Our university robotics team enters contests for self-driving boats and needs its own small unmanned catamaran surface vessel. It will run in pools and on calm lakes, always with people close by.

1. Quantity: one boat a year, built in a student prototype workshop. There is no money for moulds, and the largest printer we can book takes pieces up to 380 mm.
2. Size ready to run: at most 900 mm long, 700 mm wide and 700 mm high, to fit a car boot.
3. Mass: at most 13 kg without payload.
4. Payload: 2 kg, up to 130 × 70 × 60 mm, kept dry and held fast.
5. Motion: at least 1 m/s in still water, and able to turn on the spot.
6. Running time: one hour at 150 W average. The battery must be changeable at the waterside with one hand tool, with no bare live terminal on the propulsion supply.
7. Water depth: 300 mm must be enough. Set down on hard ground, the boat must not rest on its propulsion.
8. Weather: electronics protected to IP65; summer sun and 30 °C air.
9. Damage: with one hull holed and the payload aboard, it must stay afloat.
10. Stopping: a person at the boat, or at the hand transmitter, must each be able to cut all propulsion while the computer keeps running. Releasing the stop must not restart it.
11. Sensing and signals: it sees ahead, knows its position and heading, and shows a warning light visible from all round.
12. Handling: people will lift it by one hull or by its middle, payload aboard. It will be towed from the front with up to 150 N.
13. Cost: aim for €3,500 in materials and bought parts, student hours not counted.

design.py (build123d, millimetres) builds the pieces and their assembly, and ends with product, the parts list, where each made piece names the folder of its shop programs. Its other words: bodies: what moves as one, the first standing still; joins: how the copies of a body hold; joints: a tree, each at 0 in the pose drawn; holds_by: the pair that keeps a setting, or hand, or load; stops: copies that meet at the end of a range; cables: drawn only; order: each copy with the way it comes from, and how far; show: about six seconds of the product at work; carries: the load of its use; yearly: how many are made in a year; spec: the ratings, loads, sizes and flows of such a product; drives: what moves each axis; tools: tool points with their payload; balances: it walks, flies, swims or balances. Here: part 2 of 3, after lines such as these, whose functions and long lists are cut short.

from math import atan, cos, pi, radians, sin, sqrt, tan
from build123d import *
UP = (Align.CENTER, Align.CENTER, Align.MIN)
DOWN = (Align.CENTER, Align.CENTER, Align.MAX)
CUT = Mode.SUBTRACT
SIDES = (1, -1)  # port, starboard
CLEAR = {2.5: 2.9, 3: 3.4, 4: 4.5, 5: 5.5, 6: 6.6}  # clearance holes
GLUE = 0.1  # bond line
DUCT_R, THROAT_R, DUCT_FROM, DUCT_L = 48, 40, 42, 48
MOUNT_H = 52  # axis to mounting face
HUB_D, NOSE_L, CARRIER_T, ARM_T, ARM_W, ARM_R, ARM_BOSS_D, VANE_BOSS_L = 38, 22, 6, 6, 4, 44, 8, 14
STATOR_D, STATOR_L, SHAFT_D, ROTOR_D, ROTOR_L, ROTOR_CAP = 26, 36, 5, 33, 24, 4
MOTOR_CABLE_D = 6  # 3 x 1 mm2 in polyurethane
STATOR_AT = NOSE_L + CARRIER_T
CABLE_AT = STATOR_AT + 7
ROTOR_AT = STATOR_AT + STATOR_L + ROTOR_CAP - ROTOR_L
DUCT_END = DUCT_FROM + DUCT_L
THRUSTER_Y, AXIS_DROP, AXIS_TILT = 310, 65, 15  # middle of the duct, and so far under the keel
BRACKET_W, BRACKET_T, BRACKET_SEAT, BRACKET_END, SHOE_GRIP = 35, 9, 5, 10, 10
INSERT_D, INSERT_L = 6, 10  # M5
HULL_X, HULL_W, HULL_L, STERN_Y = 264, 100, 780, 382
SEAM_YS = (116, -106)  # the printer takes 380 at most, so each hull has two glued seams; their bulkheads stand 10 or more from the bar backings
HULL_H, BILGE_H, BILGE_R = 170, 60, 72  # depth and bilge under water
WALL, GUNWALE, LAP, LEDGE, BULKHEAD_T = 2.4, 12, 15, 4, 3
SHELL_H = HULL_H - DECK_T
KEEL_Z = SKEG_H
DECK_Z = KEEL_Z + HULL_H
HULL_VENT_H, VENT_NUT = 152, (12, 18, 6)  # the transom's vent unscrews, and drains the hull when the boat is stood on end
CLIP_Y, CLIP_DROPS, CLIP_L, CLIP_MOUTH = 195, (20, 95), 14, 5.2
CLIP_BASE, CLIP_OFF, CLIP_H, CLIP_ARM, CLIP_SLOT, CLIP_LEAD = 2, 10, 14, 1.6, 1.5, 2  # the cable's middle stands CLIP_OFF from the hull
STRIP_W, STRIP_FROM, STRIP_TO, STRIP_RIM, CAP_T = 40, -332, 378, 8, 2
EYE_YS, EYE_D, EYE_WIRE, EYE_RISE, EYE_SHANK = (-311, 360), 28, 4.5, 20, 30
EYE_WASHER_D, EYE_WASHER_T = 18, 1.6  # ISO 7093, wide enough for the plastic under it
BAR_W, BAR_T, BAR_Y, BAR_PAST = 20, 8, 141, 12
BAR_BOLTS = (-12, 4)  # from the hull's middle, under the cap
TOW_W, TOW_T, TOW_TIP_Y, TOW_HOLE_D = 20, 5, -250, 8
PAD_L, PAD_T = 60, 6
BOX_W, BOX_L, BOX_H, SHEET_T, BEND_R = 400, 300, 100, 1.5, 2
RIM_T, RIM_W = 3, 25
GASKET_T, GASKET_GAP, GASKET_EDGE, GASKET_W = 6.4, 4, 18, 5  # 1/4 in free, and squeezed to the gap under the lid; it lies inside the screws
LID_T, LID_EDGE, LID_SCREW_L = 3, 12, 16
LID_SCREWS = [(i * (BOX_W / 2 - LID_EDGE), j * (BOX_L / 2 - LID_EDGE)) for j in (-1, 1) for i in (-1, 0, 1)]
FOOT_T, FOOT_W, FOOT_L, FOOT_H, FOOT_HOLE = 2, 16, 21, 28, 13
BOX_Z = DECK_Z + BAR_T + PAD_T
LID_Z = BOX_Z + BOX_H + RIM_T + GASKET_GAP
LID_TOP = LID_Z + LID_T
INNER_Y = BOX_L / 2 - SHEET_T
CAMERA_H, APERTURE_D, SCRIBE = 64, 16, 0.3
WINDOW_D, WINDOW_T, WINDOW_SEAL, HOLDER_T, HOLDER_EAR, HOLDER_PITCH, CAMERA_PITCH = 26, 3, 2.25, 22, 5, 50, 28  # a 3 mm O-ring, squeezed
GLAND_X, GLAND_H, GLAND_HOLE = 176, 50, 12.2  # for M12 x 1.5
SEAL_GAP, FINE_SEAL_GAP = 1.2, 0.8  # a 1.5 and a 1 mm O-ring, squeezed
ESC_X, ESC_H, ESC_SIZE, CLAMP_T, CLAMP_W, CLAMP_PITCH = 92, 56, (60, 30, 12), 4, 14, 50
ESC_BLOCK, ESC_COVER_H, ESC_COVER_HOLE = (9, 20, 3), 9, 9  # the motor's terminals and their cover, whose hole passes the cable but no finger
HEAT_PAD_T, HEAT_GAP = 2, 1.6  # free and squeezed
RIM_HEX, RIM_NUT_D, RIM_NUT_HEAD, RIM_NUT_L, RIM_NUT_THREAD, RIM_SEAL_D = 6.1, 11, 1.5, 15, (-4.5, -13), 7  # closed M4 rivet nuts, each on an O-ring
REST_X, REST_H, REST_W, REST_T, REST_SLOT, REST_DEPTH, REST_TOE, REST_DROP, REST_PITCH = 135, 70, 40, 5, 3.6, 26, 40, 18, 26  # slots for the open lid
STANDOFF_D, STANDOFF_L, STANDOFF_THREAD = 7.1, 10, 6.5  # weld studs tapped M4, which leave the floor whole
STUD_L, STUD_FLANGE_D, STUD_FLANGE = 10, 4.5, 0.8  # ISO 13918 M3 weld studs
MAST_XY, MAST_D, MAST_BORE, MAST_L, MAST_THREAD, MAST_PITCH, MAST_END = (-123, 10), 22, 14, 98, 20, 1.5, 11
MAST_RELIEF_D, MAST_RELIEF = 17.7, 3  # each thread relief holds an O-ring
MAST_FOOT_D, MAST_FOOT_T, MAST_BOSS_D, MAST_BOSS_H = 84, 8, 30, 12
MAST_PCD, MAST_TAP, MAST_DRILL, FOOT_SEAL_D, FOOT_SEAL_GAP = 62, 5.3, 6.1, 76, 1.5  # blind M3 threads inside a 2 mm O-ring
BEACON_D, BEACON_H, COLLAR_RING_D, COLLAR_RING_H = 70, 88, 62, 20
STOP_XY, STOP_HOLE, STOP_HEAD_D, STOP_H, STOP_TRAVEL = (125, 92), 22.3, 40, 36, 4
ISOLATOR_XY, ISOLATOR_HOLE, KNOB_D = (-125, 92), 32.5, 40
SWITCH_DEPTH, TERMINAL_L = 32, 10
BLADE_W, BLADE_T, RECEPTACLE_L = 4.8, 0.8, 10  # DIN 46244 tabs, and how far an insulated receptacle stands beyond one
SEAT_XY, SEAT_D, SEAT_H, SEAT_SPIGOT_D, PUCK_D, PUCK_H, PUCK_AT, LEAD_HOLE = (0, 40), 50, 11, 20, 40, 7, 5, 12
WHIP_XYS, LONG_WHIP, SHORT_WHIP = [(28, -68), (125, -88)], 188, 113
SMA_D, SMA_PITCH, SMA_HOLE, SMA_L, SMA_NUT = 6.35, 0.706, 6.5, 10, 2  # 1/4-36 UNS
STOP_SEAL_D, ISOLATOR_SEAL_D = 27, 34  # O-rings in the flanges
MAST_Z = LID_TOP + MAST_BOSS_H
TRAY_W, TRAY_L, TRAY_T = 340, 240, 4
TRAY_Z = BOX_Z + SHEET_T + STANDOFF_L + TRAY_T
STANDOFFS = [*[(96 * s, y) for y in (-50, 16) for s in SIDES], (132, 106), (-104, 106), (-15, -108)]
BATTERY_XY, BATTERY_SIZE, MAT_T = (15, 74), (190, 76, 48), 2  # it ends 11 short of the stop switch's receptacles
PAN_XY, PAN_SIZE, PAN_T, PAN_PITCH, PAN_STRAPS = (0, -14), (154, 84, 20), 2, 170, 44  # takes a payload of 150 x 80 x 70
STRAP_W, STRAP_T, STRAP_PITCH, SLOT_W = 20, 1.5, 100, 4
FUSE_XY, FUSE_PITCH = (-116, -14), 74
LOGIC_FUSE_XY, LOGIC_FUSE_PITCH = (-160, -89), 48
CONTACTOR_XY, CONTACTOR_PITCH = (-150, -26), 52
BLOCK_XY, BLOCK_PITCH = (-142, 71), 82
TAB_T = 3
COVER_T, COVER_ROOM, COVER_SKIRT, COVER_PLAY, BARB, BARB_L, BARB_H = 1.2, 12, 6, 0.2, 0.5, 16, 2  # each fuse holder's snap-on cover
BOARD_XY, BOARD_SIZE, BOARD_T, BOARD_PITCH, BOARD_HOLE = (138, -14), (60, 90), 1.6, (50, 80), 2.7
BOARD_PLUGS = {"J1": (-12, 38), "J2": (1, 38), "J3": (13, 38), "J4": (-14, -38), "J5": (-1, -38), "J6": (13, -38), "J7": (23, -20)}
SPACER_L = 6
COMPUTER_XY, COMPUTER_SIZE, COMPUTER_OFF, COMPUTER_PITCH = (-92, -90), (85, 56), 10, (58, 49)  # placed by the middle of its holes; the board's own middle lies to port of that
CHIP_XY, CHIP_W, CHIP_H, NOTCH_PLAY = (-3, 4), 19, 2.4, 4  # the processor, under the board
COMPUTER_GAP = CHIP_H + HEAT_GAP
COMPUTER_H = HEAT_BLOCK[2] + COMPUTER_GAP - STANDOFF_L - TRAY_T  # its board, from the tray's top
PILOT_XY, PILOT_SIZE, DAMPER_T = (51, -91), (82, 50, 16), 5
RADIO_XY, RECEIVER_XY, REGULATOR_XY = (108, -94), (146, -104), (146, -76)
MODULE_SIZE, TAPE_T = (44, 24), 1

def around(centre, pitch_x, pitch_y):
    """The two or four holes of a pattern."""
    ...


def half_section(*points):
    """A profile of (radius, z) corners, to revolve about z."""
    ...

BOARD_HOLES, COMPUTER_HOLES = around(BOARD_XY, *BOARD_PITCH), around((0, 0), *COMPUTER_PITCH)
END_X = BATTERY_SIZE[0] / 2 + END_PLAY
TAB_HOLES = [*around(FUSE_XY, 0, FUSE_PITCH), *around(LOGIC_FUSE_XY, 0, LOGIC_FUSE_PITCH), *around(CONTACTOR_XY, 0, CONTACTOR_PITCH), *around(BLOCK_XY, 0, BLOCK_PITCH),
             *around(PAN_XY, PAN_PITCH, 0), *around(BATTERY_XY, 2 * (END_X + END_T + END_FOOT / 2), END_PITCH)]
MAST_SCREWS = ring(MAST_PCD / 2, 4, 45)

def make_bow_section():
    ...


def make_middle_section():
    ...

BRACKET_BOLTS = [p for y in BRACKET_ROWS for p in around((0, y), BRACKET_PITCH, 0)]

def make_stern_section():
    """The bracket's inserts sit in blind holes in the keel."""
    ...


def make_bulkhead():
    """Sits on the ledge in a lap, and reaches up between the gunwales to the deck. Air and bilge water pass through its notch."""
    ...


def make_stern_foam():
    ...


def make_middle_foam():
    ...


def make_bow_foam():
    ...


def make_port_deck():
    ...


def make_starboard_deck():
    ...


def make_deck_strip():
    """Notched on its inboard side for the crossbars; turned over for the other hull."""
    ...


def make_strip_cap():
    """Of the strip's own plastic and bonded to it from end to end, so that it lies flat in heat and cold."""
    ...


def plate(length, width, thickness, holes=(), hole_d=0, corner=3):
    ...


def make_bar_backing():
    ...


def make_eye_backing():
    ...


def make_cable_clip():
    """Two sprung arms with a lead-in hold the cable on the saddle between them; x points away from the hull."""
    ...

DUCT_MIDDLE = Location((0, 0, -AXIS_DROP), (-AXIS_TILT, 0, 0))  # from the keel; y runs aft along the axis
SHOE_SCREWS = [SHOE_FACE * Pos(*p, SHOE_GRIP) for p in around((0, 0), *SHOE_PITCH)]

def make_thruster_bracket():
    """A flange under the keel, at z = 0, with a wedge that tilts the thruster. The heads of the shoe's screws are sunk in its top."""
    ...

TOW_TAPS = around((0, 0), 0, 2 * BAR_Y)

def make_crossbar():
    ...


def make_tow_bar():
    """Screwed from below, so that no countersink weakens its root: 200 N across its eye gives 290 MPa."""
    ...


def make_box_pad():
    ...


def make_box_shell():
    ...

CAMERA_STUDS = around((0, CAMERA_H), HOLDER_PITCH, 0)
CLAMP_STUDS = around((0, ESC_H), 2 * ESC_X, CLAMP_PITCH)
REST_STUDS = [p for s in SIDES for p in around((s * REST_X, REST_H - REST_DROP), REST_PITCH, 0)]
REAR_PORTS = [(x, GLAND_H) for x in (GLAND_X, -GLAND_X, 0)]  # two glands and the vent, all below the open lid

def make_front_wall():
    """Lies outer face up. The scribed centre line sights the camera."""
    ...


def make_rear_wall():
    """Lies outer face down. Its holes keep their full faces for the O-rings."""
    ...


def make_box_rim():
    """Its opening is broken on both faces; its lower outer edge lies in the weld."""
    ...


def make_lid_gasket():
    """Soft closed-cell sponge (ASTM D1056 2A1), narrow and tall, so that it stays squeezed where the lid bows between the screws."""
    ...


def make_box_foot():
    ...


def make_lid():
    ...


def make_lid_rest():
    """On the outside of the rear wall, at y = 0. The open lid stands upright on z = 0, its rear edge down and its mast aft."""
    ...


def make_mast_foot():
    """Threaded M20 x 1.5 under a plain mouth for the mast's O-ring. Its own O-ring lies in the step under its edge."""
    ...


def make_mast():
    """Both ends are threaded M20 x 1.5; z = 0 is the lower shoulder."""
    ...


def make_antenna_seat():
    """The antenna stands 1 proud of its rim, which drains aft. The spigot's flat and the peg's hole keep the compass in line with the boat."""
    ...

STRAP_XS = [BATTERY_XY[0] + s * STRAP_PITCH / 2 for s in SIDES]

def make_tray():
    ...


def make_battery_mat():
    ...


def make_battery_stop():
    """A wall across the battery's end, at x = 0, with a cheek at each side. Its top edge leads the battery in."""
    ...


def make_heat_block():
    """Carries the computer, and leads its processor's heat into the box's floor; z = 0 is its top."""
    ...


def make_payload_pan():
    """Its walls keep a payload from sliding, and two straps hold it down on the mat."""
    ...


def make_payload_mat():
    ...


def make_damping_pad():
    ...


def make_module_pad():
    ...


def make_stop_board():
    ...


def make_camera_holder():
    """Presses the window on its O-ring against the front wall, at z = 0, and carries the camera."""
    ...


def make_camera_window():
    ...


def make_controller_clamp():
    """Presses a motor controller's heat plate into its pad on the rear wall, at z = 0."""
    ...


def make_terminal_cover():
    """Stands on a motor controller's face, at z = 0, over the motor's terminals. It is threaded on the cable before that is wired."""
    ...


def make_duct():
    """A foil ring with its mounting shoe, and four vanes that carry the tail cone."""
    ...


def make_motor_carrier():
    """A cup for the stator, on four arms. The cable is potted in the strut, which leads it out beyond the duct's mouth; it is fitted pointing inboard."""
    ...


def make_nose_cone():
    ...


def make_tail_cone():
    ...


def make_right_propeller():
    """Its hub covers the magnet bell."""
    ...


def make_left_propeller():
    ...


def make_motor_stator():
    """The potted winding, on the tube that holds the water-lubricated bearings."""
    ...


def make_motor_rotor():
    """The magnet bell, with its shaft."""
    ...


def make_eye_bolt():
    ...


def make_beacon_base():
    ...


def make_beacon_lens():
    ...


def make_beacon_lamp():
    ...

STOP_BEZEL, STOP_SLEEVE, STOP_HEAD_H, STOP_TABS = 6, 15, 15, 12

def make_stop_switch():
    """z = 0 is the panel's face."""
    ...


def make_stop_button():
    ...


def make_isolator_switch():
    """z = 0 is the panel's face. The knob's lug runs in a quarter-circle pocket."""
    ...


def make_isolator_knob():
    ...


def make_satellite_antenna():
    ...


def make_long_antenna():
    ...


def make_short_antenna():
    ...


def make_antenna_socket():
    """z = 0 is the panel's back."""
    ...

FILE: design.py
def make_vent():
    """Air enters under the cap and passes a membrane, which keeps water out."""
    with BuildPart() as vent:
        Cylinder(6, 9, align=DOWN)
        with BuildSketch():
            RegularPolygon(8.5, 6, major_radius=False)
        extrude(amount=3)
        Cylinder(8, 7, align=UP)
        fillet(vent.edges().sort_by(Axis.Z)[-1], 1.5)
        with Locations(Pos(Z=4)), PolarLocations(7, 6):
            Box(4, 3, 1.2, mode=CUT)
        Cylinder(3, 9, align=DOWN, mode=CUT)
    return vent.part


def make_grommet():
    """A flanged bush, which the mast traps on the lid's face at z = 0."""
    r = MAST_BORE / 2
    with BuildPart() as grommet:
        revolve(half_section((2, -LID_T - 1.5), (r - 1, -LID_T - 1.5), (r, -LID_T), (r, 0), (r + 2, 0), (r + 2, MAST_BOSS_H - MAST_END), (2, MAST_BOSS_H - MAST_END)))
    return grommet.part


def unit(size, corner, *features):
    """A cased unit on z = 0, with its sockets and terminals: each (x, y, z, length, width, height)."""
    with BuildPart() as case:
        with BuildSketch():
            RectangleRounded(size[0], size[1], corner)
        extrude(amount=size[2])
        for x, y, z, *block in features:
            with Locations((x, y, z)):
                Box(*block, align=UP)
    return case.part


XT90_SIZE, XT90_Y, XT90_Z, XT90_PITCH = (10, 40, 22), 14, 26.5, 11  # the mated pair
XT90_X = -(BATTERY_SIZE[0] + XT90_SIZE[0]) / 2


def make_battery():
    """Its XT90 plug lies on short leads along one end, above the stop and under the balance socket, and pulls apart forward."""
    return unit(BATTERY_SIZE, 5, (XT90_X, XT90_Y, XT90_Z - XT90_SIZE[2] / 2, *XT90_SIZE), (-BATTERY_SIZE[0] / 2 - 2, XT90_Y, 40, 4, 15, 6))


def strap(wide, high):
    """Passes under the tray, whose top is z = 0."""
    with BuildPart() as band:
        with BuildSketch(Plane.YZ):
            with Locations((0, (high - TRAY_T) / 2)):
                RectangleRounded(wide + 2 * STRAP_T, high + TRAY_T + 2 * STRAP_T, STRAP_T)
                Rectangle(wide, high + TRAY_T, mode=CUT)
        extrude(amount=STRAP_W / 2, both=True)
    return band.part


def make_battery_strap():
    return strap(BATTERY_SIZE[1], MAT_T + BATTERY_SIZE[2])


def make_payload_strap():
    return strap(PAN_SIZE[0], PAN_SIZE[2])


def screwed_unit(size, pitch, studs, *features):
    """A unit with two M4 lugs along x, and stud terminals on top."""
    with BuildPart() as case:
        add(unit(size, 3, *features))
        with BuildSketch():
            SlotCenterToCenter(pitch, 12)
        extrude(amount=TAB_T)
        with GridLocations(pitch, 0, 2, 1):
            Hole(CLEAR[4] / 2)
        with Locations(Pos(Z=size[2])), Locations(*studs):
            Cylinder(COLLAR_R, COLLAR_H, align=UP)
            Cylinder(POLE_R, TERMINAL_L, align=UP)
    return case.part


POLE_R, COLLAR_R, COLLAR_H, ISOLATOR_STUDS = 2.5, 4.5, 2, 18  # M5 studs, for ring lugs 10 wide
FUSE_H, LOGIC_FUSE_H, CONTACTOR_H, BLOCK_H = 16, 12, 36, 18
FUSE_SIZE, FUSE_STUDS = (58, 24, FUSE_H), {"in": (15, 0), "out": (-15, 0)}
LOGIC_FUSE_SIZE, LOGIC_FUSE_STUDS = (36, 16, LOGIC_FUSE_H), {"in": (12, 0), "out": (-12, 0)}
CONTACTOR_STUDS, COIL_TABS = {"in": (-10, -7), "out": (10, -7)}, [(-6, 11), (6, 11)]
BLOCK_SIZE, BLOCK_ROW, CELL_PITCH, BARRIER_T = (66, 56, BLOCK_H), 24, 18, 2  # each stud stands in a cell 16 wide, which takes a 12 mm socket
BLOCK_STUDS = {name: (i * BLOCK_ROW, j * CELL_PITCH) for i, row in ((-1, ("bus", "feed", "logic")), (1, ("plus 1", "minus", "plus -1"))) for j, name in enumerate(row, -1)}
LEAD_WAY = 6  # a lug's barrel passes


def fuse_holder(size, pitch, studs, *features):
    """A groove in each side takes a barb of its cover."""
    with BuildPart() as holder:
        add(screwed_unit(size, pitch, studs.values(), *features))
        with Locations(Pos(Z=size[2] - COVER_SKIRT)), GridLocations(0, size[1], 1, 2):
            Box(BARB_L + 1, 2 * (BARB + COVER_PLAY), BARB_H, align=UP, mode=CUT)
    return holder.part


def cover(size, *ways):
    """Snaps over a holder whose top is z = 0, and pulls off by hand. ways: each (x, y, angle, height), a notch from a stud outward for its lead."""
    length, width = size[0] + 2 * COVER_PLAY, size[1] + 2 * COVER_PLAY
    with BuildPart() as cap:
        for wall, mode in ((COVER_T, Mode.ADD), (0, CUT)):
            with BuildSketch(Plane.XY.offset(-COVER_SKIRT)):
                RectangleRounded(length + 2 * wall, width + 2 * wall, 3 + wall)
            extrude(amount=COVER_SKIRT + COVER_ROOM + wall, mode=mode)
        with BuildSketch(Plane.YZ):
            top = BARB_H - COVER_SKIRT
            Polygon((width / 2, -COVER_SKIRT), (width / 2, top), (size[1] / 2 - BARB, top - BARB - COVER_PLAY), align=None)
            mirror(about=Plane.YZ)
        extrude(amount=BARB_L / 2, both=True)
        for x, y, angle, height in ways:
            with Locations(Location((x, y, -COVER_SKIRT), angle)):
                Box(CELL_PITCH, LEAD_WAY, COVER_SKIRT + height, align=(Align.MIN, Align.CENTER, Align.MIN), mode=CUT)
    return cap.part


def make_main_fuse():
    return fuse_holder(FUSE_SIZE, FUSE_PITCH, FUSE_STUDS, (0, 0, FUSE_H, 18, 12, 6))


def make_main_fuse_cover():
    return cover(FUSE_SIZE, (*FUSE_STUDS["in"], 0, 9), (*FUSE_STUDS["out"], 180, 9))


def make_logic_fuse():
    return fuse_holder(LOGIC_FUSE_SIZE, LOGIC_FUSE_PITCH, LOGIC_FUSE_STUDS, (0, 0, LOGIC_FUSE_H, 11, 4, 8))


def make_logic_fuse_cover():
    """The feed comes down through a slot in its top."""
    x, y = LOGIC_FUSE_STUDS["in"]
    return cover(LOGIC_FUSE_SIZE, (x - LEAD_WAY / 2, y, 0, COVER_ROOM + COVER_T), (*LOGIC_FUSE_STUDS["out"], -90, 7))


def make_contactor():
    return screwed_unit((36, 34, CONTACTOR_H), CONTACTOR_PITCH, CONTACTOR_STUDS.values(), *[(x, y, CONTACTOR_H, BLADE_T, BLADE_W, TERMINAL_L) for x, y in COIL_TABS])


def make_fuse_block():
    """Barriers, 2 higher than the studs, part each pole from the next and from the two fuses between the rows."""
    length, width, _ = BLOCK_SIZE
    cell = 2 * (length / 2 - BLOCK_ROW)
    barriers = [(x, y, BLOCK_H, cell, BARRIER_T, COVER_ROOM) for x, y in around((0, 0), 2 * BLOCK_ROW, CELL_PITCH)]
    backs = [(s * (length / 2 - cell - BARRIER_T / 2), 0, BLOCK_H, BARRIER_T, width, COVER_ROOM) for s in SIDES]
    return fuse_holder(BLOCK_SIZE, BLOCK_PITCH, BLOCK_STUDS, *barriers, *backs, *[(0, s * CELL_PITCH, BLOCK_H, 19, 5, 8) for s in SIDES])


def make_fuse_block_cover():
    """The battery's minus lead comes in from the side, the others at the ends."""
    return cover(BLOCK_SIZE, *[(x, y, -90 if name == "bus" else 0 if x > 0 else 180, 9) for name, (x, y) in BLOCK_STUDS.items()])


def make_stud_boot():
    """Stretches over a stud's nut and lugs, and grips its collar on z = 0. The leads leave by the spout, toward +x."""
    outside, inside, lip, top = COLLAR_R + 2.5, COLLAR_R + 1, COLLAR_R - 0.3, TERMINAL_L + 2
    with BuildPart() as boot:
        Cylinder(outside, top + 1, align=UP)
        with Locations((0, 0, 1)):
            Box(outside + 3, LEAD_WAY + 2, top, align=(Align.MIN, Align.CENTER, Align.MIN))
        revolve(half_section((0, 0), (lip, 0), (lip, COLLAR_H), (inside, COLLAR_H), (inside, top), (0, top)), mode=CUT)
        with Locations((0, 0, COLLAR_H)):
            Box(2 * outside, LEAD_WAY, top - COLLAR_H, align=(Align.MIN, Align.CENTER, Align.MIN), mode=CUT)
    return boot.part


def make_receptacle():
    """Crimped on a lead and sleeved all over. z = 0 is the tip of its tab, which it grips and covers to the root."""
    with BuildPart() as receptacle:
        with BuildSketch():
            RectangleRounded(BLADE_W + 2.5, 4, 1)
        extrude(amount=-TERMINAL_L)
        add(make_sleeve(2, 4, RECEPTACLE_L))
        Box(BLADE_W, BLADE_T - 0.05, TERMINAL_L, align=DOWN, mode=CUT)
    return receptacle.part


def make_motor_controller():
    """Supply and signal plugs at one end, screw terminals for the motor's cable on its face at the other; the clamp lies between two ribs."""
    ribs = [(s * (CLAMP_W / 2 + 2.2), 0, ESC_SIZE[2], 4, 26, 2) for s in SIDES]
    return unit(ESC_SIZE, 3, (-ESC_SIZE[0] / 2 - 2, 0, 2, 4, 24, 8), (ESC_SIZE[0] / 2 - 6, 0, ESC_SIZE[2], *ESC_BLOCK), *ribs)


PILOT_PORTS = {"port": (28, 17), "starboard": (12, 17), "satellite": (-6, 17), "board": (28, 6), "restart": (12, 6), "power": (-6, -5), "receiver": (12, -17), "radio": (28, -17), "computer": (-28, 17)}
SOCKET_H = 4


def make_autopilot():
    return unit(PILOT_SIZE, 8, *[(x, y, PILOT_SIZE[2], 9, 5, SOCKET_H) for x, y in PILOT_PORTS.values()])


COMPUTER_PORTS = {"power": (-22, -24, 4.8), "USB": (54.5, -1, 13.6), "serial": (12, 24.5, 10.1)}


def make_computer():
    """85 x 56 single-board computer, about the middle of its 58 x 49 holes. Its USB sockets open toward +x, and its processor lies on the underside."""
    with BuildPart() as computer:
        with Locations((COMPUTER_OFF, 0)):
            add(plate(*COMPUTER_SIZE, BOARD_T))
        with Locations(*COMPUTER_HOLES):
            Hole(BOARD_HOLE / 2)
        with Locations(CHIP_XY):
            Box(CHIP_W, CHIP_W, CHIP_H, align=DOWN)
        for x, y, *block in [(44, 18, 21, 16, 13.5), (46, -1, 17, 13, 16), (46, -19, 17, 13, 16), (0, 24.5, 51, 5, 8.5), (-20, -24, 9, 7, 3.2), (12, -16, 4, 22, 5.5)]:
            with Locations((x, y, BOARD_T)):
                Box(*block, align=UP)
        x, y, z = COMPUTER_PORTS["USB"]
        with Locations((x, y, z - 8), (x, y - 18, z), (x, y - 18, z - 8)):
            Box(18, 12, 4.5, mode=CUT)
    return computer.part


MODULE_H, MODULE_PORT = 9, 15


def make_module():
    """A radio or regulator, with a socket at each end."""
    return unit((*MODULE_SIZE, MODULE_H), 2, *[(s * MODULE_PORT, 0, MODULE_H, 6, 14, SOCKET_H) for s in SIDES])


def make_camera():
    """A 32 mm board with an M12 lens, which looks along -z."""
    with BuildPart() as camera:
        add(plate(CAMERA_PITCH + 4, CAMERA_PITCH + 4, BOARD_T, around((0, 0), CAMERA_PITCH, CAMERA_PITCH), 2.4, 1))
        Cylinder(7, HOLDER_T - WINDOW_SEAL - WINDOW_T - 1, align=DOWN)
        with Locations((0, 0, BOARD_T)):
            Box(12, 5, SOCKET_H, align=UP)
    return camera.part


# ---- Standard parts


def hex_socket(across, top, depth):
    with BuildPart() as socket:
        with BuildSketch(Plane.XY.offset(top)):
            RegularPolygon(across / 2, 6, major_radius=False)
        extrude(amount=-depth)
    return socket.part


def screw(d, length, head, key):
    """head: its (radius, z) corners from the shank outward and up."""
    tip = 0.12 * d
    with BuildPart() as bolt:
        revolve(half_section((0, -length), (d / 2 - tip, -length), (d / 2, tip - length), *head, (0, head[-1][1])))
        add(hex_socket(key, head[-1][1], 0.35 * d), mode=CUT)
    return bolt.part


def make_cap_screw(d, length):
    r, key = {3: (2.75, 2.5), 5: (4.25, 4)}[d]
    return screw(d, length, [(d / 2, 0), (r, 0), (r, 0.9 * d), (r - 0.08 * d, d)], key)


def make_button_screw(d, length):
    r, high = 0.95 * d, 0.55 * d
    return screw(d, length, [(d / 2, 0), (r, 0), (r, 0.15 * high), (0.9 * r, 0.4 * high), (0.68 * r, 0.77 * high), (0.41 * r, high)], 0.625 * d)


def make_lid_screw():
    """A button head with a collar, so that no washer can drop."""
    return screw(4, LID_SCREW_L, [(2, 0), (4.7, 0), (4.7, 0.8), (3.6, 0.8), (2.8, 1.7), (1.6, 2.2)], 2.5)


def make_countersunk_screw(d, length):
    return screw(d, length, [(d / 2, -0.62 * d), (1.12 * d, 0)], 0.6 * d)


def make_pan_screw(d, length):
    return screw(d, length, [(d / 2, 0), (0.96 * d, 0), (0.96 * d, 0.38 * d), (0.58 * d, 0.83 * d)], 0.6 * d)


def make_nut(d, across, high, crown=0):
    with BuildPart() as nut:
        with BuildSketch():
            RegularPolygon(across / 2, 6, major_radius=False)
        extrude(amount=high)
        if crown:
            Cylinder(0.47 * across, high + crown, align=UP)
        Hole(d / 2)
    return nut.part


def make_sleeve(bore, outside, length, align=UP):
    """A washer, spacer or insert."""
    with BuildPart() as sleeve:
        Cylinder(outside / 2, length, align=align)
        Hole(bore / 2)
    return sleeve.part


def make_rim_nut():
    """As set: its hexagon fills the rim's hole, and its bulge draws the head onto the O-ring. z = 0 is the rim's top."""
    top, floor = RIM_NUT_THREAD
    with BuildPart() as nut:
        revolve(half_section((0, -RIM_NUT_L), (2.9, -RIM_NUT_L), (2.9, -RIM_T - 1.2), (4.2, -RIM_T - 1.2), (4.2, -RIM_T), (2.9, -RIM_T), (2.9, 0), (RIM_NUT_D / 2, 0),
                             (RIM_NUT_D / 2, RIM_NUT_HEAD), (0, RIM_NUT_HEAD)))
        add(make_sleeve(RIM_SEAL_D + GLUE, RIM_SEAL_D + 2.7, FINE_SEAL_GAP), mode=CUT)
        with BuildSketch():
            RegularPolygon(RIM_HEX / 2, 6, major_radius=False)
        extrude(amount=-RIM_T)
        with Locations((0, 0, RIM_NUT_HEAD)):
            CounterBoreHole(4 / 2, CLEAR[4] / 2, RIM_NUT_HEAD - top, RIM_NUT_HEAD - floor)
    return nut.part


def make_stud():
    with BuildPart() as stud:
        Cylinder(3 / 2, STUD_L, align=UP)
        Cylinder(STUD_FLANGE_D / 2, STUD_FLANGE, align=UP)
    return stud.part


def make_standoff():
    with BuildPart() as post:
        Cylinder(STANDOFF_D / 2, STANDOFF_L, align=UP)
        Cylinder(STANDOFF_D / 2 + 1, STUD_FLANGE, align=UP)
        with Locations(Pos(Z=STANDOFF_L)):
            Hole(4 / 2, STANDOFF_THREAD)
    return post.part


def make_heat_pad():
    return plate(*ESC_SIZE[:2], HEAT_PAD_T)


def make_processor_pad():
    return plate(CHIP_W + 1, CHIP_W + 1, HEAT_PAD_T, corner=1)


def make_o_ring(bore, cord):
    with BuildPart() as seal:
        Torus((bore + cord) / 2, cord / 2)
    return seal.part


GLAND_L = 22


def make_gland():
    with BuildPart() as gland:
        revolve(half_section((3, -8), (6, -8), (6, 5.5), (8.35, 5.5), (8.35, 16.5), (6, GLAND_L), (3, GLAND_L)))
        add(make_nut(12, 15, 3.5))
    return gland.part


# ---- Places

FLIP = Rot(X=180)
TO_BOW, TO_STERN = Rot(X=90), Rot(X=-90)  # a piece's z points that way


def hull(side, y, z=0, x=0):
    """A place in a hull, above its keel; x counts outboard."""
    return Pos(side * (HULL_X + x), y, KEEL_Z + z)


def bracket(side):
    """On a hull's keel, over the middle of the duct."""
    return hull(side, THRUSTER_Y)


def thruster(side, along=0, inboard=0):
    """A place on a thruster's axis, so far aft of its nose."""
    return bracket(side) * DUCT_MIDDLE * Plane((-side * inboard, along - DUCT_FROM - DUCT_L / 2, 0), x_dir=(-1, 0, 0), z_dir=(0, 1, 0)).location


def transom(side, aft):
    """On a hull's vent, pointing aft."""
    return hull(side, STERN_Y + aft, HULL_VENT_H) * TO_STERN


def front(x, z, inward=0):
    """On the front wall's inner face, pointing into the box."""
    return Pos(x, -INNER_Y + inward, BOX_Z + z) * TO_STERN


def rear(x, z, inward=0):
    return Pos(x, INNER_Y - inward, BOX_Z + z) * TO_BOW


def on_tray(xy, z=0):
    return Pos(*xy, TRAY_Z + z)


def on_lid(xy, z=0):
    return Pos(*xy, LID_TOP + z)


CORNERS = [(s, t * BAR_Y) for s in SIDES for t in (-1, 1)]
EYES = [(s, y) for s in SIDES for y in EYE_YS]
KEEL_BOLTS = [bracket(s) * Pos(*p) * FLIP for s in SIDES for p in BRACKET_BOLTS]
CAP_H = HULL_H + BAR_T + CAP_T
FOOT_X = BOX_W / 2 + FOOT_HOLE
RIM_TOP = BOX_Z + BOX_H + RIM_T
FUSE, LOGIC_FUSE, CONTACTOR, BLOCK = (on_tray(xy) * Rot(Z=90) for xy in (FUSE_XY, LOGIC_FUSE_XY, CONTACTOR_XY, BLOCK_XY))
BOOTS = [*[CONTACTOR * Pos(*xy, CONTACTOR_H) * Rot(Z=angle) for xy, angle in zip(CONTACTOR_STUDS.values(), (180, 0))],
         *[on_lid(p, -SWITCH_DEPTH) * Rot(Z=-90) * FLIP for p in around(ISOLATOR_XY, ISOLATOR_STUDS, 0)]]
RECEPTACLES = [*[CONTACTOR * Pos(*xy, CONTACTOR_H + TERMINAL_L) * Rot(Z=90) for xy in COIL_TABS], *[on_lid(p, -SWITCH_DEPTH - TERMINAL_L) * FLIP for p in around(STOP_XY, 0, STOP_TABS)]]
COMPUTER = on_tray(COMPUTER_XY, COMPUTER_H)
MODULES = [on_tray(RADIO_XY) * Rot(Z=90), on_tray(RECEIVER_XY), on_tray(REGULATOR_XY)]

if __name__ == "__main__":
    washer_4, washer_5, washer_6, lock_nut_4 = make_sleeve(4.3, 9, 0.8), make_sleeve(5.3, 10, 1), make_sleeve(6.4, EYE_WASHER_D, EYE_WASHER_T), make_nut(4, 7, 3.2, 1.8)
    module, button_4x14, vent, vent_nut, port_seal = make_module(), make_button_screw(4, 14), make_vent(), make_nut(*VENT_NUT), make_o_ring(12, 1.5)

    def copies(piece, places):
        return [place * piece for place in places]

    assembly = Compound(children=[
        *copies(make_stern_section(), [hull(s, STERN_Y) for s in SIDES]),  # Stern section
        *copies(make_middle_section(), [hull(s, SEAM_YS[0]) for s in SIDES]),  # Middle section
        *copies(make_bow_section(), [hull(s, SEAM_YS[1]) for s in SIDES]),  # Bow section
        *copies(make_bulkhead(), [hull(s, y - LAP + BULKHEAD_T) * TO_BOW for s in SIDES for y in SEAM_YS]),  # Bulkhead
        *copies(make_stern_foam(), [hull(s, STERN_Y) for s in SIDES]),  # Stern foam
        *copies(make_middle_foam(), [hull(s, SEAM_YS[0]) for s in SIDES]),  # Middle foam
        *copies(make_bow_foam(), [hull(s, SEAM_YS[1]) for s in SIDES]),  # Bow foam
        *copies(vent_nut, [transom(s, -WALL) * FLIP for s in SIDES]),  # Transom nut
        *copies(port_seal, [transom(s, SEAL_GAP / 2) for s in SIDES]),  # Transom seal
        *copies(vent, [transom(s, SEAL_GAP) for s in SIDES]),  # Transom vent
        hull(1, 0, SHELL_H) * make_port_deck(),  # Port deck-1
        hull(-1, 0, SHELL_H) * make_starboard_deck(),  # Starboard deck-1
        *copies(make_deck_strip(), [hull(1, 0, HULL_H), hull(-1, 0, HULL_H + BAR_T) * Rot(Y=180)]),  # Deck strip
        *copies(make_bar_backing(), [hull(s, y, SHELL_H, sum(BAR_BOLTS) / 2) for s, y in CORNERS]),  # Bar backing
        *copies(make_eye_backing(), [hull(s, y, SHELL_H) for s, y in EYES]),  # Eye backing
        *copies(make_cable_clip(), [hull(s, CLIP_Y, HULL_H - drop - CLIP_L / 2, -HULL_W / 2) * Rot(Z=90 + 90 * s) for s in SIDES for drop in CLIP_DROPS]),  # Cable clip
        *copies(make_crossbar(), [Pos(0, t * BAR_Y, DECK_Z + BAR_T) for t in (-1, 1)]),  # Crossbar
        *copies(make_countersunk_screw(5, 20), [hull(s, y, HULL_H + BAR_T, x) for s, y in CORNERS for x in BAR_BOLTS]),  # Crossbar screw
        *copies(make_strip_cap(), [hull(s, 0, HULL_H + BAR_T) for s in SIDES]),  # Strip cap
        *copies(washer_6, [hull(s, y, CAP_H) for s, y in EYES]),  # Eye washer
        *copies(make_nut(6, 10, 5.2), [hull(s, y, CAP_H + EYE_WASHER_T) for s, y in EYES]),  # Eye nut
        *copies(make_eye_bolt(), [hull(s, y, CAP_H + EYE_WASHER_T + 5.2) for s, y in EYES]),  # Eye bolt
        Pos(Z=DECK_Z + BAR_T + TOW_T) * make_tow_bar(),  # Tow bar-1
        *copies(washer_4, [Pos(*p, DECK_Z) * FLIP for p in TOW_TAPS]),  # Tow washer
        *copies(button_4x14, [Pos(*p, DECK_Z - 0.8) * FLIP for p in TOW_TAPS]),  # Tow screw

        *copies(make_sleeve(5, INSERT_D, INSERT_L, DOWN), KEEL_BOLTS),  # Bracket insert
        *copies(make_thruster_bracket(), [bracket(s) for s in SIDES]),  # Thruster bracket
        *copies(washer_5, [p * Pos(Z=BRACKET_SEAT) for p in KEEL_BOLTS]),  # Bracket washer
        *copies(make_cap_screw(5, 16), [p * Pos(Z=BRACKET_SEAT + 1) for p in KEEL_BOLTS]),  # Bracket screw
        *copies(make_countersunk_screw(4, 16), [bracket(s) * p for s in SIDES for p in SHOE_SCREWS]),  # Shoe screw
        *copies(make_duct(), [thruster(s, DUCT_FROM) for s in SIDES]),  # Duct
        *copies(make_motor_carrier(), [thruster(s, NOSE_L) * Rot(Z=-90 * s) for s in SIDES]),  # Motor carrier
        *copies(make_motor_stator(), [thruster(s, STATOR_AT) for s in SIDES]),  # Motor stator
        *copies(make_motor_rotor(), [thruster(s, ROTOR_AT) for s in SIDES]),  # Motor rotor
        thruster(1, ROTOR_AT) * make_left_propeller(),  # Left propeller-1
        thruster(-1, ROTOR_AT) * make_right_propeller(),  # Right propeller-1
        *copies(make_nose_cone(), [thruster(s, NOSE_L) * FLIP for s in SIDES]),  # Nose cone
        *copies(make_tail_cone(), [thruster(s, DUCT_END) for s in SIDES]),  # Tail cone

        Pos(Z=BOX_Z) * make_box_shell(),  # Box shell-1
        Pos(0, -INNER_Y, BOX_Z) * TO_BOW * make_front_wall(),  # Front wall-1
        Pos(0, BOX_L / 2, BOX_Z) * TO_BOW * make_rear_wall(),  # Rear wall-1
        Pos(Z=BOX_Z + BOX_H) * make_box_rim(),  # Box rim-1
        *copies(make_box_foot(), [Pos(s * BOX_W / 2, y, BOX_Z) * Rot(Z=90 - 90 * s) for s, y in CORNERS]),  # Box foot
        *copies(make_box_pad(), [Pos(s * FOOT_X, y, BOX_Z - PAD_T) * Rot(Z=90 - 90 * s) for s, y in CORNERS]),  # Box pad
        *copies(washer_5, [Pos(s * FOOT_X, y, BOX_Z + FOOT_T) for s, y in CORNERS]),  # Foot washer
        *copies(make_cap_screw(5, 16), [Pos(s * FOOT_X, y, BOX_Z + FOOT_T + 1) for s, y in CORNERS]),  # Foot screw
        *copies(make_rim_nut(), [Pos(*p, RIM_TOP) for p in LID_SCREWS]),  # Rim nut
        *copies(make_o_ring(RIM_SEAL_D, 1), [Pos(*p, RIM_TOP + FINE_SEAL_GAP / 2) for p in LID_SCREWS]),  # Rim seal
        *copies(make_standoff(), [Pos(*p, BOX_Z + SHEET_T) for p in STANDOFFS]),  # Standoff
        *copies(make_stud(), [*[front(*p) for p in CAMERA_STUDS], *[rear(*p) for p in CLAMP_STUDS], *[rear(*p, -SHEET_T) * FLIP for p in REST_STUDS]]),  # Stud
        *copies(make_nut(3, 5.5, 2.4, 1.6), [*[front(*p, HOLDER_EAR) for p in CAMERA_STUDS], *[rear(*p, CLAMP_T) for p in CLAMP_STUDS],
                                              *[rear(*p, -SHEET_T - REST_T) * FLIP for p in REST_STUDS]]),  # Stud nut
        *copies(make_lid_rest(), [Pos(s * REST_X, BOX_L / 2, BOX_Z + REST_H) for s in SIDES]),  # Lid rest
        *copies(port_seal, [rear(*p, -SHEET_T - SEAL_GAP / 2) for p in REAR_PORTS]),  # Gland seal
        *copies(make_gland(), [rear(*p, -SHEET_T - SEAL_GAP) * FLIP for p in REAR_PORTS[:2]]),  # Cable gland
        rear(*REAR_PORTS[2], -SHEET_T - SEAL_GAP) * FLIP * vent,  # Vent-1
        *copies(vent_nut, [rear(*p) for p in REAR_PORTS]),  # Gland nut
        front(0, CAMERA_H, WINDOW_SEAL / 2) * make_o_ring(20, 3),  # Window seal-1
        front(0, CAMERA_H, WINDOW_SEAL) * make_camera_window(),  # Camera window-1
        front(0, CAMERA_H) * make_camera_holder(),  # Camera holder-1
        front(0, CAMERA_H, HOLDER_T) * make_camera(),  # Camera-1
        *copies(make_pan_screw(2.2, 6.5), [front(*p, HOLDER_T + BOARD_T) for p in around((0, CAMERA_H), CAMERA_PITCH, CAMERA_PITCH)]),  # Camera screw
        *copies(make_heat_pad(), [rear(s * ESC_X, ESC_H) for s in SIDES]),  # Heat pad
        *copies(make_motor_controller(), [rear(s * ESC_X, ESC_H, HEAT_GAP) * Rot(Z=90 - 90 * s) for s in SIDES]),  # Motor controller
        *copies(make_controller_clamp(), [rear(s * ESC_X, ESC_H) for s in SIDES]),  # Controller clamp
        *copies(make_terminal_cover(), [rear(s * ESC_X, ESC_H, HEAT_GAP) * Rot(Z=90 - 90 * s) * Pos(ESC_SIZE[0] / 2 - 6, 0, ESC_SIZE[2]) for s in SIDES]),  # Terminal cover

        on_tray((0, 0), -TRAY_T) * make_tray(),  # Tray-1
        *copies(washer_4, [on_tray(p) for p in STANDOFFS]),  # Tray washer
        *copies(make_button_screw(4, 10), [on_tray(p, 0.8) for p in STANDOFFS]),  # Tray screw
        on_tray(BATTERY_XY) * make_battery_mat(),  # Battery mat-1
        *copies(make_battery_stop(), [on_tray(BATTERY_XY) * Rot(Z=90 - 90 * s) * Pos(X=END_X) for s in SIDES]),  # Battery stop
        on_tray(BATTERY_XY, MAT_T) * make_battery(),  # Battery-1
        *copies(make_battery_strap(), [on_tray((x, BATTERY_XY[1])) for x in STRAP_XS]),  # Battery strap
        on_tray(PAN_XY) * make_payload_pan(),  # Payload pan-1
        on_tray(PAN_XY, PAN_T) * make_payload_mat(),  # Payload mat-1
        *copies(make_payload_strap(), [on_tray(p) * Rot(Z=90) for p in around(PAN_XY, 0, PAN_STRAPS)]),  # Payload strap
        FUSE * make_main_fuse(),  # Main fuse-1
        LOGIC_FUSE * make_logic_fuse(),  # Logic fuse-1
        CONTACTOR * make_contactor(),  # Contactor-1
        BLOCK * make_fuse_block(),  # Fuse block-1
        FUSE * Pos(Z=FUSE_H) * make_main_fuse_cover(),  # Main fuse cover-1
        LOGIC_FUSE * Pos(Z=LOGIC_FUSE_H) * make_logic_fuse_cover(),  # Logic fuse cover-1
        BLOCK * Pos(Z=BLOCK_H) * make_fuse_block_cover(),  # Fuse block cover-1
        *copies(make_stud_boot(), BOOTS),  # Stud boot
        *copies(make_receptacle(), RECEPTACLES),  # Receptacle
        *copies(button_4x14, [on_tray(p, TAB_T) for p in TAB_HOLES]),  # Lug screw
        *copies(lock_nut_4, [on_tray(p, -TRAY_T) * FLIP for p in TAB_HOLES]),  # Lug nut
        on_tray(BOARD_XY, SPACER_L) * make_stop_board(),  # Stop board-1
        *copies(make_sleeve(2.7, 5, SPACER_L), [on_tray(p) for p in BOARD_HOLES]),  # Board spacer

        *copies(make_pan_screw(2.5, 16), [on_tray(p, SPACER_L + BOARD_T) for p in BOARD_HOLES]),  # Board screw
        *copies(make_nut(2.5, 5, 2, 0.75), [on_tray(p, -TRAY_T) * FLIP for p in BOARD_HOLES]),  # Board nut
        COMPUTER * Pos(Z=-COMPUTER_GAP) * make_heat_block(),  # Heat block-1
        COMPUTER * Pos(*CHIP_XY, -COMPUTER_GAP) * make_processor_pad(),  # Processor pad-1
        *copies(make_sleeve(2.7, 5, COMPUTER_GAP, DOWN), [COMPUTER * Pos(*p) for p in COMPUTER_HOLES]),  # Computer spacer
        COMPUTER * make_computer(),  # Computer-1
        *copies(make_pan_screw(2.5, 10), [COMPUTER * Pos(*p, BOARD_T) for p in COMPUTER_HOLES]),  # Computer screw
        on_tray(PILOT_XY) * make_damping_pad(),  # Damping pad-1
        on_tray(PILOT_XY, DAMPER_T) * make_autopilot(),  # Autopilot-1
        *copies(make_module_pad(), MODULES),  # Module pad
        MODULES[0] * Pos(Z=TAPE_T) * module,  # Telemetry radio-1
        MODULES[1] * Pos(Z=TAPE_T) * module,  # Receiver-1
        MODULES[2] * Pos(Z=TAPE_T) * module,  # Regulator-1

        Pos(Z=RIM_TOP) * make_lid_gasket(),  # Lid gasket-1
        *copies(make_sleeve(CLEAR[4], 10, GASKET_GAP - RIM_NUT_HEAD), [Pos(*p, RIM_TOP + RIM_NUT_HEAD) for p in LID_SCREWS]),  # Lid spacer
        Pos(Z=LID_Z) * make_lid(),  # Lid-1
        *copies(make_lid_screw(), [on_lid(p) for p in LID_SCREWS]),  # Lid screw
        on_lid(MAST_XY) * make_grommet(),  # Mast grommet-1
        on_lid(MAST_XY, FOOT_SEAL_GAP / 2) * make_o_ring(FOOT_SEAL_D, 2),  # Foot seal-1
        on_lid(MAST_XY) * make_mast_foot(),  # Mast foot-1
        *copies(make_sleeve(3.2, 7, 0.5), [on_lid(MAST_XY, -LID_T) * Pos(*p) * FLIP for p in MAST_SCREWS]),  # Mast washer
        *copies(make_cap_screw(3, 8), [on_lid(MAST_XY, -LID_T - 0.5) * Pos(*p) * FLIP for p in MAST_SCREWS]),  # Mast screw
        *copies(make_o_ring(17.5, 1.5), [Pos(*MAST_XY, MAST_Z + z) for z in (-MAST_RELIEF / 2, MAST_L + MAST_RELIEF / 2)]),  # Mast seal
        Pos(*MAST_XY, MAST_Z) * make_mast(),  # Mast-1
        Pos(*MAST_XY, MAST_Z + MAST_L) * make_beacon_base(),  # Beacon base-1
        Pos(*MAST_XY, MAST_Z + MAST_L + COLLAR_RING_H) * make_beacon_lamp(),  # Beacon lamp-1
        Pos(*MAST_XY, MAST_Z + MAST_L + COLLAR_RING_H) * make_beacon_lens(),  # Beacon lens-1
        on_lid(STOP_XY) * make_stop_switch(),  # Stop switch-1
        on_lid(STOP_XY) * make_stop_button(),  # Stop button-1
        on_lid(STOP_XY, SEAL_GAP / 2) * make_o_ring(STOP_SEAL_D, 1.5),  # Stop seal-1
        on_lid(STOP_XY, -LID_T) * FLIP * make_nut(22, 27, 4),  # Stop nut-1
        on_lid(ISOLATOR_XY) * make_isolator_switch(),  # Isolator switch-1
        on_lid(ISOLATOR_XY) * make_isolator_knob(),  # Isolator knob-1
        on_lid(ISOLATOR_XY, SEAL_GAP / 2) * make_o_ring(ISOLATOR_SEAL_D, 1.5),  # Isolator seal-1
        on_lid(ISOLATOR_XY, -LID_T) * FLIP * make_nut(32, 38, 5),  # Isolator nut-1
        on_lid(SEAT_XY) * make_antenna_seat(),  # Antenna seat-1
        on_lid(SEAT_XY, PUCK_AT) * make_satellite_antenna(),  # Satellite antenna-1
        *copies(make_antenna_socket(), [on_lid(p, -LID_T) for p in WHIP_XYS]),  # Antenna socket
        *copies(make_o_ring(SMA_HOLE, 1), [on_lid(p, -LID_T - FINE_SEAL_GAP / 2) for p in WHIP_XYS]),  # Antenna seal
        *copies(make_nut(SMA_D, 8, SMA_NUT), [on_lid(p) for p in WHIP_XYS]),  # Antenna nut
        on_lid(WHIP_XYS[0], SMA_NUT) * make_long_antenna(),  # Long antenna-1
        on_lid(WHIP_XYS[1], SMA_NUT) * make_short_antenna(),  # Short antenna-1
    ])


# ---- Wiring


def lead(d, colour, *corners):
    """A cable on the boat along these corners, each rounded to over three diameters."""
    corners = [Vector(c) for c in corners]
    ways = [(b - a).normalized() for a, b in zip(corners, corners[1:])]
    through = [(corners[0], ways[0])]
    for corner, a, b in zip(corners[1:], ways, ways[1:]):
        back = 3.3 * d * tan(radians(a.get_angle(b)) / 2)
        through += [(corner - a * back, a), (corner + b * back, b)]
    through.append((corners[-1], ways[-1]))
    return {"d": d, "finish": f"{colour} rubber", "through": [["boat", [round(v, 2) for v in p], [round(v, 4) for v in w]] for p, w in through]}


def at(xy, z, offset=(0, 0)):
    """A point so high above the tray."""
    return (xy[0] + offset[0], xy[1] + offset[1], TRAY_Z + z)


def arch(d, colour, start, end, height, *by):
    """A lead that leaves one terminal upright, runs level at that height above the tray, and meets the other upright."""
    return lead(d, colour, start, *[at(p, height) for p in (start, *by, end)], end)


def plug(name, pin=0):
    return at(BOARD_XY, SPACER_L + BOARD_T, (BOARD_PLUGS[name][0] + pin, BOARD_PLUGS[name][1]))


def pilot(name):
    return at(PILOT_XY, DAMPER_T + PILOT_SIZE[2] + SOCKET_H, PILOT_PORTS[name])


def computer_port(name):
    return at(COMPUTER_XY, COMPUTER_H + COMPUTER_PORTS[name][2], COMPUTER_PORTS[name])


def module_port(k, end, pin=0):
    return tuple((MODULES[k] * Pos(end * MODULE_PORT, pin, TAPE_T + MODULE_H + SOCKET_H)).position)


def pole(place, height, xy, up=TERMINAL_L / 2):
    """A point on the axis of a unit's stud."""
    return (place * Pos(*xy, height + up)).position


def lug(stud, toward):
    """Where a ring lug leaves that stud, and the next corner of its lead."""
    return stud + (Vector(toward) - stud).normalized() * POLE_R, toward


def battery_pole(sign):
    return Vector(at(BATTERY_XY, MAT_T + XT90_Z + sign * XT90_PITCH / 2, (XT90_X, XT90_Y - XT90_SIZE[1] / 2)))


def controller_plug(side, pin, off=0):
    return (side * (ESC_X - ESC_SIZE[0] / 2 - 4 - off), ESC_PLUG_Y, BOX_Z + ESC_H + pin)


def controller_pair(side, plus_lane, minus_lane, turn):
    """Plus and minus, side by side, from the fuse block along the rear wall to a controller's inboard end. The two minus lugs lie one on the other."""
    for colour, name, lane, on, up in (("red", f"plus {side}", plus_lane, 5, 5), ("black", "minus", minus_lane, 5.2 - 1.6 * side, 0)):
        stud = pole(BLOCK, BLOCK_H, BLOCK_STUDS[name], on)
        yield lead(3, colour, *lug(stud, (stud.X, lane, stud.Z)), (turn - side * up, lane, stud.Z), controller_plug(side, 3 + up, 14 + up), controller_plug(side, 3 + up))


def signal_lead(side, name):
    """From the autopilot over the stop board, under the lid's leads, and along the rear wall to a controller."""
    x, high, low = 126 + 2 * side, 46 + 2 * side, 18 + 2 * side
    way = [(pilot(name), high), ((x, -40), high), ((x, 36), high), ((x, 70), low), ((x, 122), low), ((100, 122), low), ((60, 122), high), ((20 * side - 6, 122), high)]
    return lead(2.5, "white", pilot(name), *[at(p, z) for p, z in way], controller_plug(side, -6, 26), controller_plug(side, -6))


def isolator_lead(k, *start):
    """The leads to and from the isolator lie side by side, in one loop."""
    x, stud = ISOLATOR_XY[0] - 16 + 2.2 * k, Vector(at(ISOLATOR_XY, SWITCH_TIPS + TERMINAL_L / 2, (k * ISOLATOR_STUDS / 2, -POLE_R)))
    return lead(4, "red", *start, at((x, -100), 41), at((x, -100), 72), at((x, 40), 72), stud - Vector(0, 14, 0), stud)


def across(rise, pin, name, *start):
    """A thin lead that crosses the tray ahead of the payload to a plug at the stop board's aft end."""
    end, lane = plug(name, pin), 96 + rise / 2
    return *start, at((lane, -59), rise), at((lane, -10), rise), at((lane, end[1] - 10), rise + 22), at(end, rise + 22), end


def motor_cable(side):
    plug_x, gland_z, clip_x = side * (ESC_X + ESC_SIZE[0] / 2 - 6), BOX_Z + GLAND_H, side * (HULL_X - HULL_W / 2 - CLIP_OFF)
    return lead(MOTOR_CABLE_D, "black", (plug_x, INNER_Y - HEAT_GAP - ESC_SIZE[2] - 3, BOX_Z + ESC_H), (plug_x, 110, BOX_Z + ESC_H), (side * GLAND_X, 110, gland_z), (side * GLAND_X, CLIP_Y, gland_z),
                (clip_x, CLIP_Y, DECK_Z + 5), (clip_x, CLIP_Y, DECK_Z - CLIP_DROPS[-1] - 18), *[thruster(side, CABLE_AT, r).position for r in (MOUNT_H + 4 * MOTOR_CABLE_D, STATOR_D / 2)])


ESC_PLUG_Y = INNER_Y - HEAT_GAP - ESC_SIZE[2] / 2
LID_H = LID_TOP - TRAY_Z
SWITCH_TIPS = LID_H - SWITCH_DEPTH - TERMINAL_L
SOCKET_TIPS = LID_H - LID_T - TERMINAL_L
CAMERA_PLUG = front(0, CAMERA_H, HOLDER_T + BOARD_T + SOCKET_H).position

FUSE_IN, FUSE_OUT = (pole(FUSE, FUSE_H, xy) for xy in FUSE_STUDS.values())
LOGIC_IN, LOGIC_OUT = (pole(LOGIC_FUSE, LOGIC_FUSE_H, xy, up) for xy, up in zip(LOGIC_FUSE_STUDS.values(), (TERMINAL_L, TERMINAL_L / 2)))
LIVE, SWITCHED = (pole(CONTACTOR, CONTACTOR_H, xy) for xy in CONTACTOR_STUDS.values())
TAP = LIVE + Vector(0, 0, 4)  # a second lug on the live stud
FEED, BUS, LOGIC_MINUS = (pole(BLOCK, BLOCK_H, BLOCK_STUDS[name]) for name in ("feed", "bus", "logic"))
*COIL_TIPS, STOP_FORE, STOP_AFT = (tuple(place.position) for place in RECEPTACLES)
PLUS, MINUS = (battery_pole(sign) for sign in SIDES)
USB = Vector(computer_port("USB"))

# Traction rail: battery 14.8 V (16.8 full), 30 A main fuse, isolator, contactor, fuse block; 23 A at most with the logic, in 4 mm2.
#   Each motor, 6.5 A at full thrust and 10 A at its peak: 15 A fuse, 1.5 mm2 pair, 30 A sensorless controller, the thruster's own 3 x 1 mm2 cable. No brake, no encoder.
#   No stud is bare: the three fuse holders have covers, the contactor and the isolator boots, and the coil's and the stop button's tabs sleeved receptacles. The controllers' motor terminals have covers too.
#   Every lead lies beside its return, which leaves 0.13 uT an ampere across the compass (2 uT at full thrust); the autopilot takes off the rest by the currents that the controllers report.
# Logic rail: 14.8 V from the contactor's live stud, in 4 mm2 to the 5 A logic fuse beside it, then in 0.75 mm2 to stop board J1; 2.6 A at most.
#   Contactor coil, 0.17 A: stop button (J2, normally closed) and relay K1 in series, then J3. Either cuts both motors.
#   K1 holds itself in through the button, so it stays out when the button is released, until the operator gives a new start.
#   Beacon, 0.3 A: transistor Q2, J4, two cores inside the mast.
#   J5, four cores to the autopilot: run (drops when the receiver loses its signal), lamp, battery voltage, ground.
#   J7, two cores to the autopilot: start (a switch on the hand transmitter), and live (the coil's voltage, whose loss disarms it).
#   No lead fits a socket with other pins: J2 is Micro-Fit, J3 XH 2-way, J4 PH, J5 XH 4-way and J7 GH. J1 and J6 are VH, both with plus on pin 1.
# 5 V rail: regulator on J6, 5 A, to the autopilot (0.8 A) and the computer (3 A).
#   The autopilot feeds and reads the receiver, the telemetry radio and the satellite antenna with its compass. Three cores to each controller: pulse, report, ground.
#   The computer feeds and reads the camera by USB, with 47 free for the plug, and steers the autopilot by a serial lead.
#   Its 8 W go through a gap pad and the heat block into the box's floor, at 2.3 K/W: the processor's case stays near 50 C on a 25 C day in shade.
# The lid's leads lie in loops, long enough for it to be lifted into its two rests while the battery is changed.
CABLES = [
    lead(4, "red", PLUS, PLUS - Vector(0, 9, 0), *lug(FUSE_IN, FUSE_IN + Vector(0, 23, 0))[::-1]),
    lead(4, "black", MINUS, *lug(BUS, (MINUS.X, BUS.Y, BUS.Z))[::-1]),
    isolator_lead(1, *lug(FUSE_OUT, FUSE_OUT - Vector(0, 23, 0)), at((-138.8, -76), 41)),
    isolator_lead(-1, LIVE - Vector(0, POLE_R, 0)),
    lead(4, "red", *lug(SWITCHED, at((SWITCHED.X, 2), 41)), *lug(FEED, FEED - Vector(0, 21, 0))[::-1]),
    *controller_pair(1, 118, 121.5, 24),
    *controller_pair(-1, 128.5, 125, -46),
    *[signal_lead(s, name) for s, name in zip(SIDES, ("port", "starboard"))],
    *[motor_cable(s) for s in SIDES],
    lead(4, "red", *lug(TAP, TAP - Vector(0, 15, 0)), (LOGIC_IN.X, LOGIC_IN.Y, TAP.Z), LOGIC_IN),
    lead(2, "red", *across(9, -2, "J1", *lug(LOGIC_OUT, at((-132, LOGIC_OUT.Y), 17)), at((-132, -59), 9))),
    lead(2, "black", *across(12, 2, "J1", *lug(LOGIC_MINUS, LOGIC_MINUS - Vector(0, 17, 0)), at((-176, 10), 23), at((-176, -59), 12))),
    *[lead(2, "blue", *across(rise, pin, "J3", tip, at(tip, 64), at((x, tip[1]), 64), at((x, -59), rise))) for tip, pin, rise, x in zip(COIL_TIPS, (-1.25, 1.25), (15, 19), (-180, -184))],
    *[arch(2, "yellow", tip, plug("J2", 1.5 * s), 31 + 2 * s, (188, 92 + 2 * s), (188, 50), (139, 50)) for s, tip in zip(SIDES, (STOP_AFT, STOP_FORE))],
    arch(4, "grey", plug("J4"), (*MAST_XY, MAST_Z + MAST_L + COLLAR_RING_H - 3), 68, (96, -64), (90, -108), (-90, -108)),
    arch(3, "grey", plug("J5"), pilot("board"), 38),
    arch(2.5, "grey", plug("J7"), pilot("restart"), 53, (150, -70), (90, -90)),
    arch(3.5, "red", plug("J6"), module_port(2, 1), 30),
    arch(3, "red", module_port(2, -1, -4), pilot("power"), 43, (110, -96)),
    arch(3, "red", module_port(2, -1, 4), computer_port("power"), 59, (80, -100), (-80, -100)),
    arch(2.5, "grey", pilot("receiver"), module_port(1, 1), 48, (120, -116)),
    arch(2.5, "grey", pilot("radio"), module_port(0, -1), 36),
    arch(3, "black", pilot("satellite"), (*SEAT_XY, LID_TOP + PUCK_AT), 80, (110, -60), (110, 40)),
    arch(2.5, "grey", pilot("computer"), computer_port("serial"), 36),
    lead(3, "black", CAMERA_PLUG, (CAMERA_PLUG.X, USB.Y, CAMERA_PLUG.Z), USB + Vector(43, 0, 0), USB),
    arch(1.8, "brown", module_port(0, 1), at(WHIP_XYS[0], SOCKET_TIPS), 73, (134, -44), (134, 56), (118, 56), (118, -68)),
    arch(1.8, "brown", module_port(1, -1), at(WHIP_XYS[1], SOCKET_TIPS), 70, (175, -110), (175, 50), (155, 50), (155, -80)),
]

# ---- Order of assembly

ABOVE, BELOW, AHEAD, ASTERN = [0, 0, 1], [0, 0, -1], [0, -1, 0], [0, 1, 0]


def names(piece, count, k=0):
    """The k-th lot of so many copies."""
    return [f"{piece}-{k * count + n + 1}" for n in range(count)]


def put(copies, way=None, travel=30):
    copies = [copies] if isinstance(copies, str) else copies
    return {"put": copies, "from": way, "travel": travel} if way else {"put": copies}


def group(name, steps, way=None, travel=30):
    return [{"group": name, "steps": steps}, put(f"@{name}", way, travel)]


HANDS = ("Port", "Starboard")
PROPELLERS = ("Left propeller-1", "Right propeller-1")
INBOARD = [[-side, 0, 0] for side in SIDES]
ALONG_DUCT, OFF_SHOE = Plane(DUCT_MIDDLE).y_dir, list(Plane(DUCT_MIDDLE).z_dir)


def sections(k):
    return [f"{part} section-{k + 1}" for part in ("Stern", "Middle", "Bow")]


def fills(k):
    return [f"{part} foam-{k + 1}" for part in ("Stern", "Middle", "Bow")]


def hull_steps(k):
    n, bulkheads, (stern, middle, bow) = k + 1, names("Bulkhead", 2, k), sections(k)
    return [put(stern), put(names("Bracket insert", 4, k), BELOW), {"put": [f"Transom nut-{n}"], "path": [[0, -15, 0], [0, 0, 40]]}, put(bulkheads[0], AHEAD, 20),
            *group(f"middle {n}", [put(middle), put(bulkheads[1], AHEAD, 20)], AHEAD, 20), put(bow, AHEAD, 20), {"put": fills(k), "in_place": "poured"},
            *group(f"deck {n}", [put(f"{HANDS[k]} deck-1"), put(names("Bar backing", 2, k) + names("Eye backing", 2, k), BELOW), put(f"Deck strip-{n}", ABOVE)], ABOVE),
            put(names("Cable clip", 2, k), INBOARD[k]), *group(f"vent {n}", [put(f"Transom vent-{n}"), put(f"Transom seal-{n}", AHEAD)], ASTERN)]


def thruster_steps(k):
    parts = [*[f"{part}-{k + 1}" for part in ("Duct", "Motor carrier", "Motor stator", "Motor rotor", "Nose cone", "Tail cone")], PROPELLERS[k]]
    return [*group(f"thruster {k + 1}", [put(parts), put(f"Thruster bracket-{k + 1}", OFF_SHOE), put(names("Shoe screw", 4, k), OFF_SHOE)], BELOW, 50),
            put(names("Bracket washer", 4, k), BELOW), put(names("Bracket screw", 4, k), BELOW)]


STUDS, STUD_NUTS, POSTS, LUGS = names("Stud", 10), names("Stud nut", 10), len(STANDOFFS), len(TAB_HOLES)
BOX_STEPS = [
    put("Box shell-1"), *group("front", [put("Front wall-1"), put(STUDS[:2], ASTERN)], AHEAD), *group("rear", [put("Rear wall-1"), put(STUDS[2:6], AHEAD), put(STUDS[6:], ASTERN)], ASTERN),
    put(names("Standoff", POSTS), ABOVE, 110), put("Box rim-1", ABOVE), put(names("Box foot", 2, 0), [1, 0, 0]), put(names("Box foot", 2, 1), [-1, 0, 0]),
    put(names("Rim seal", 6), ABOVE), put(names("Rim nut", 6), ABOVE), put(names("Lid rest", 2), ASTERN), put(STUD_NUTS[6:], ASTERN),
    *[step for n, fitting in enumerate([*names("Cable gland", 2), "Vent-1"], 1) for step in group(f"fitting {n}", [put(fitting), put(f"Gland seal-{n}", AHEAD)], ASTERN)],
    *[{"put": [nut], "path": [[0, -60, 0], [-x / 2, 0, 0], [0, 0, 90]]} for nut, (x, _) in zip(names("Gland nut", 3), REAR_PORTS)],
    *group("camera", [put("Camera holder-1"), put("Camera window-1", AHEAD), put("Window seal-1", AHEAD), put("Camera-1", ASTERN), put(names("Camera screw", 4), ASTERN)], ASTERN),
    put(STUD_NUTS[:2], ASTERN), put(names("Heat pad", 2), AHEAD), put(names("Motor controller", 2), AHEAD), put(names("Controller clamp", 2), AHEAD), put(STUD_NUTS[2:6], AHEAD),
]
HOLDERS, COVERS = ([f"{holder}{part}-1" for holder in ("Main fuse", "Logic fuse", "Fuse block")] for part in ("", " cover"))
COMPUTER_STEPS = [put(part, ABOVE, 110) for part in ("Heat block-1", "Processor pad-1", names("Computer spacer", 4), "Computer-1", names("Computer screw", 4))]
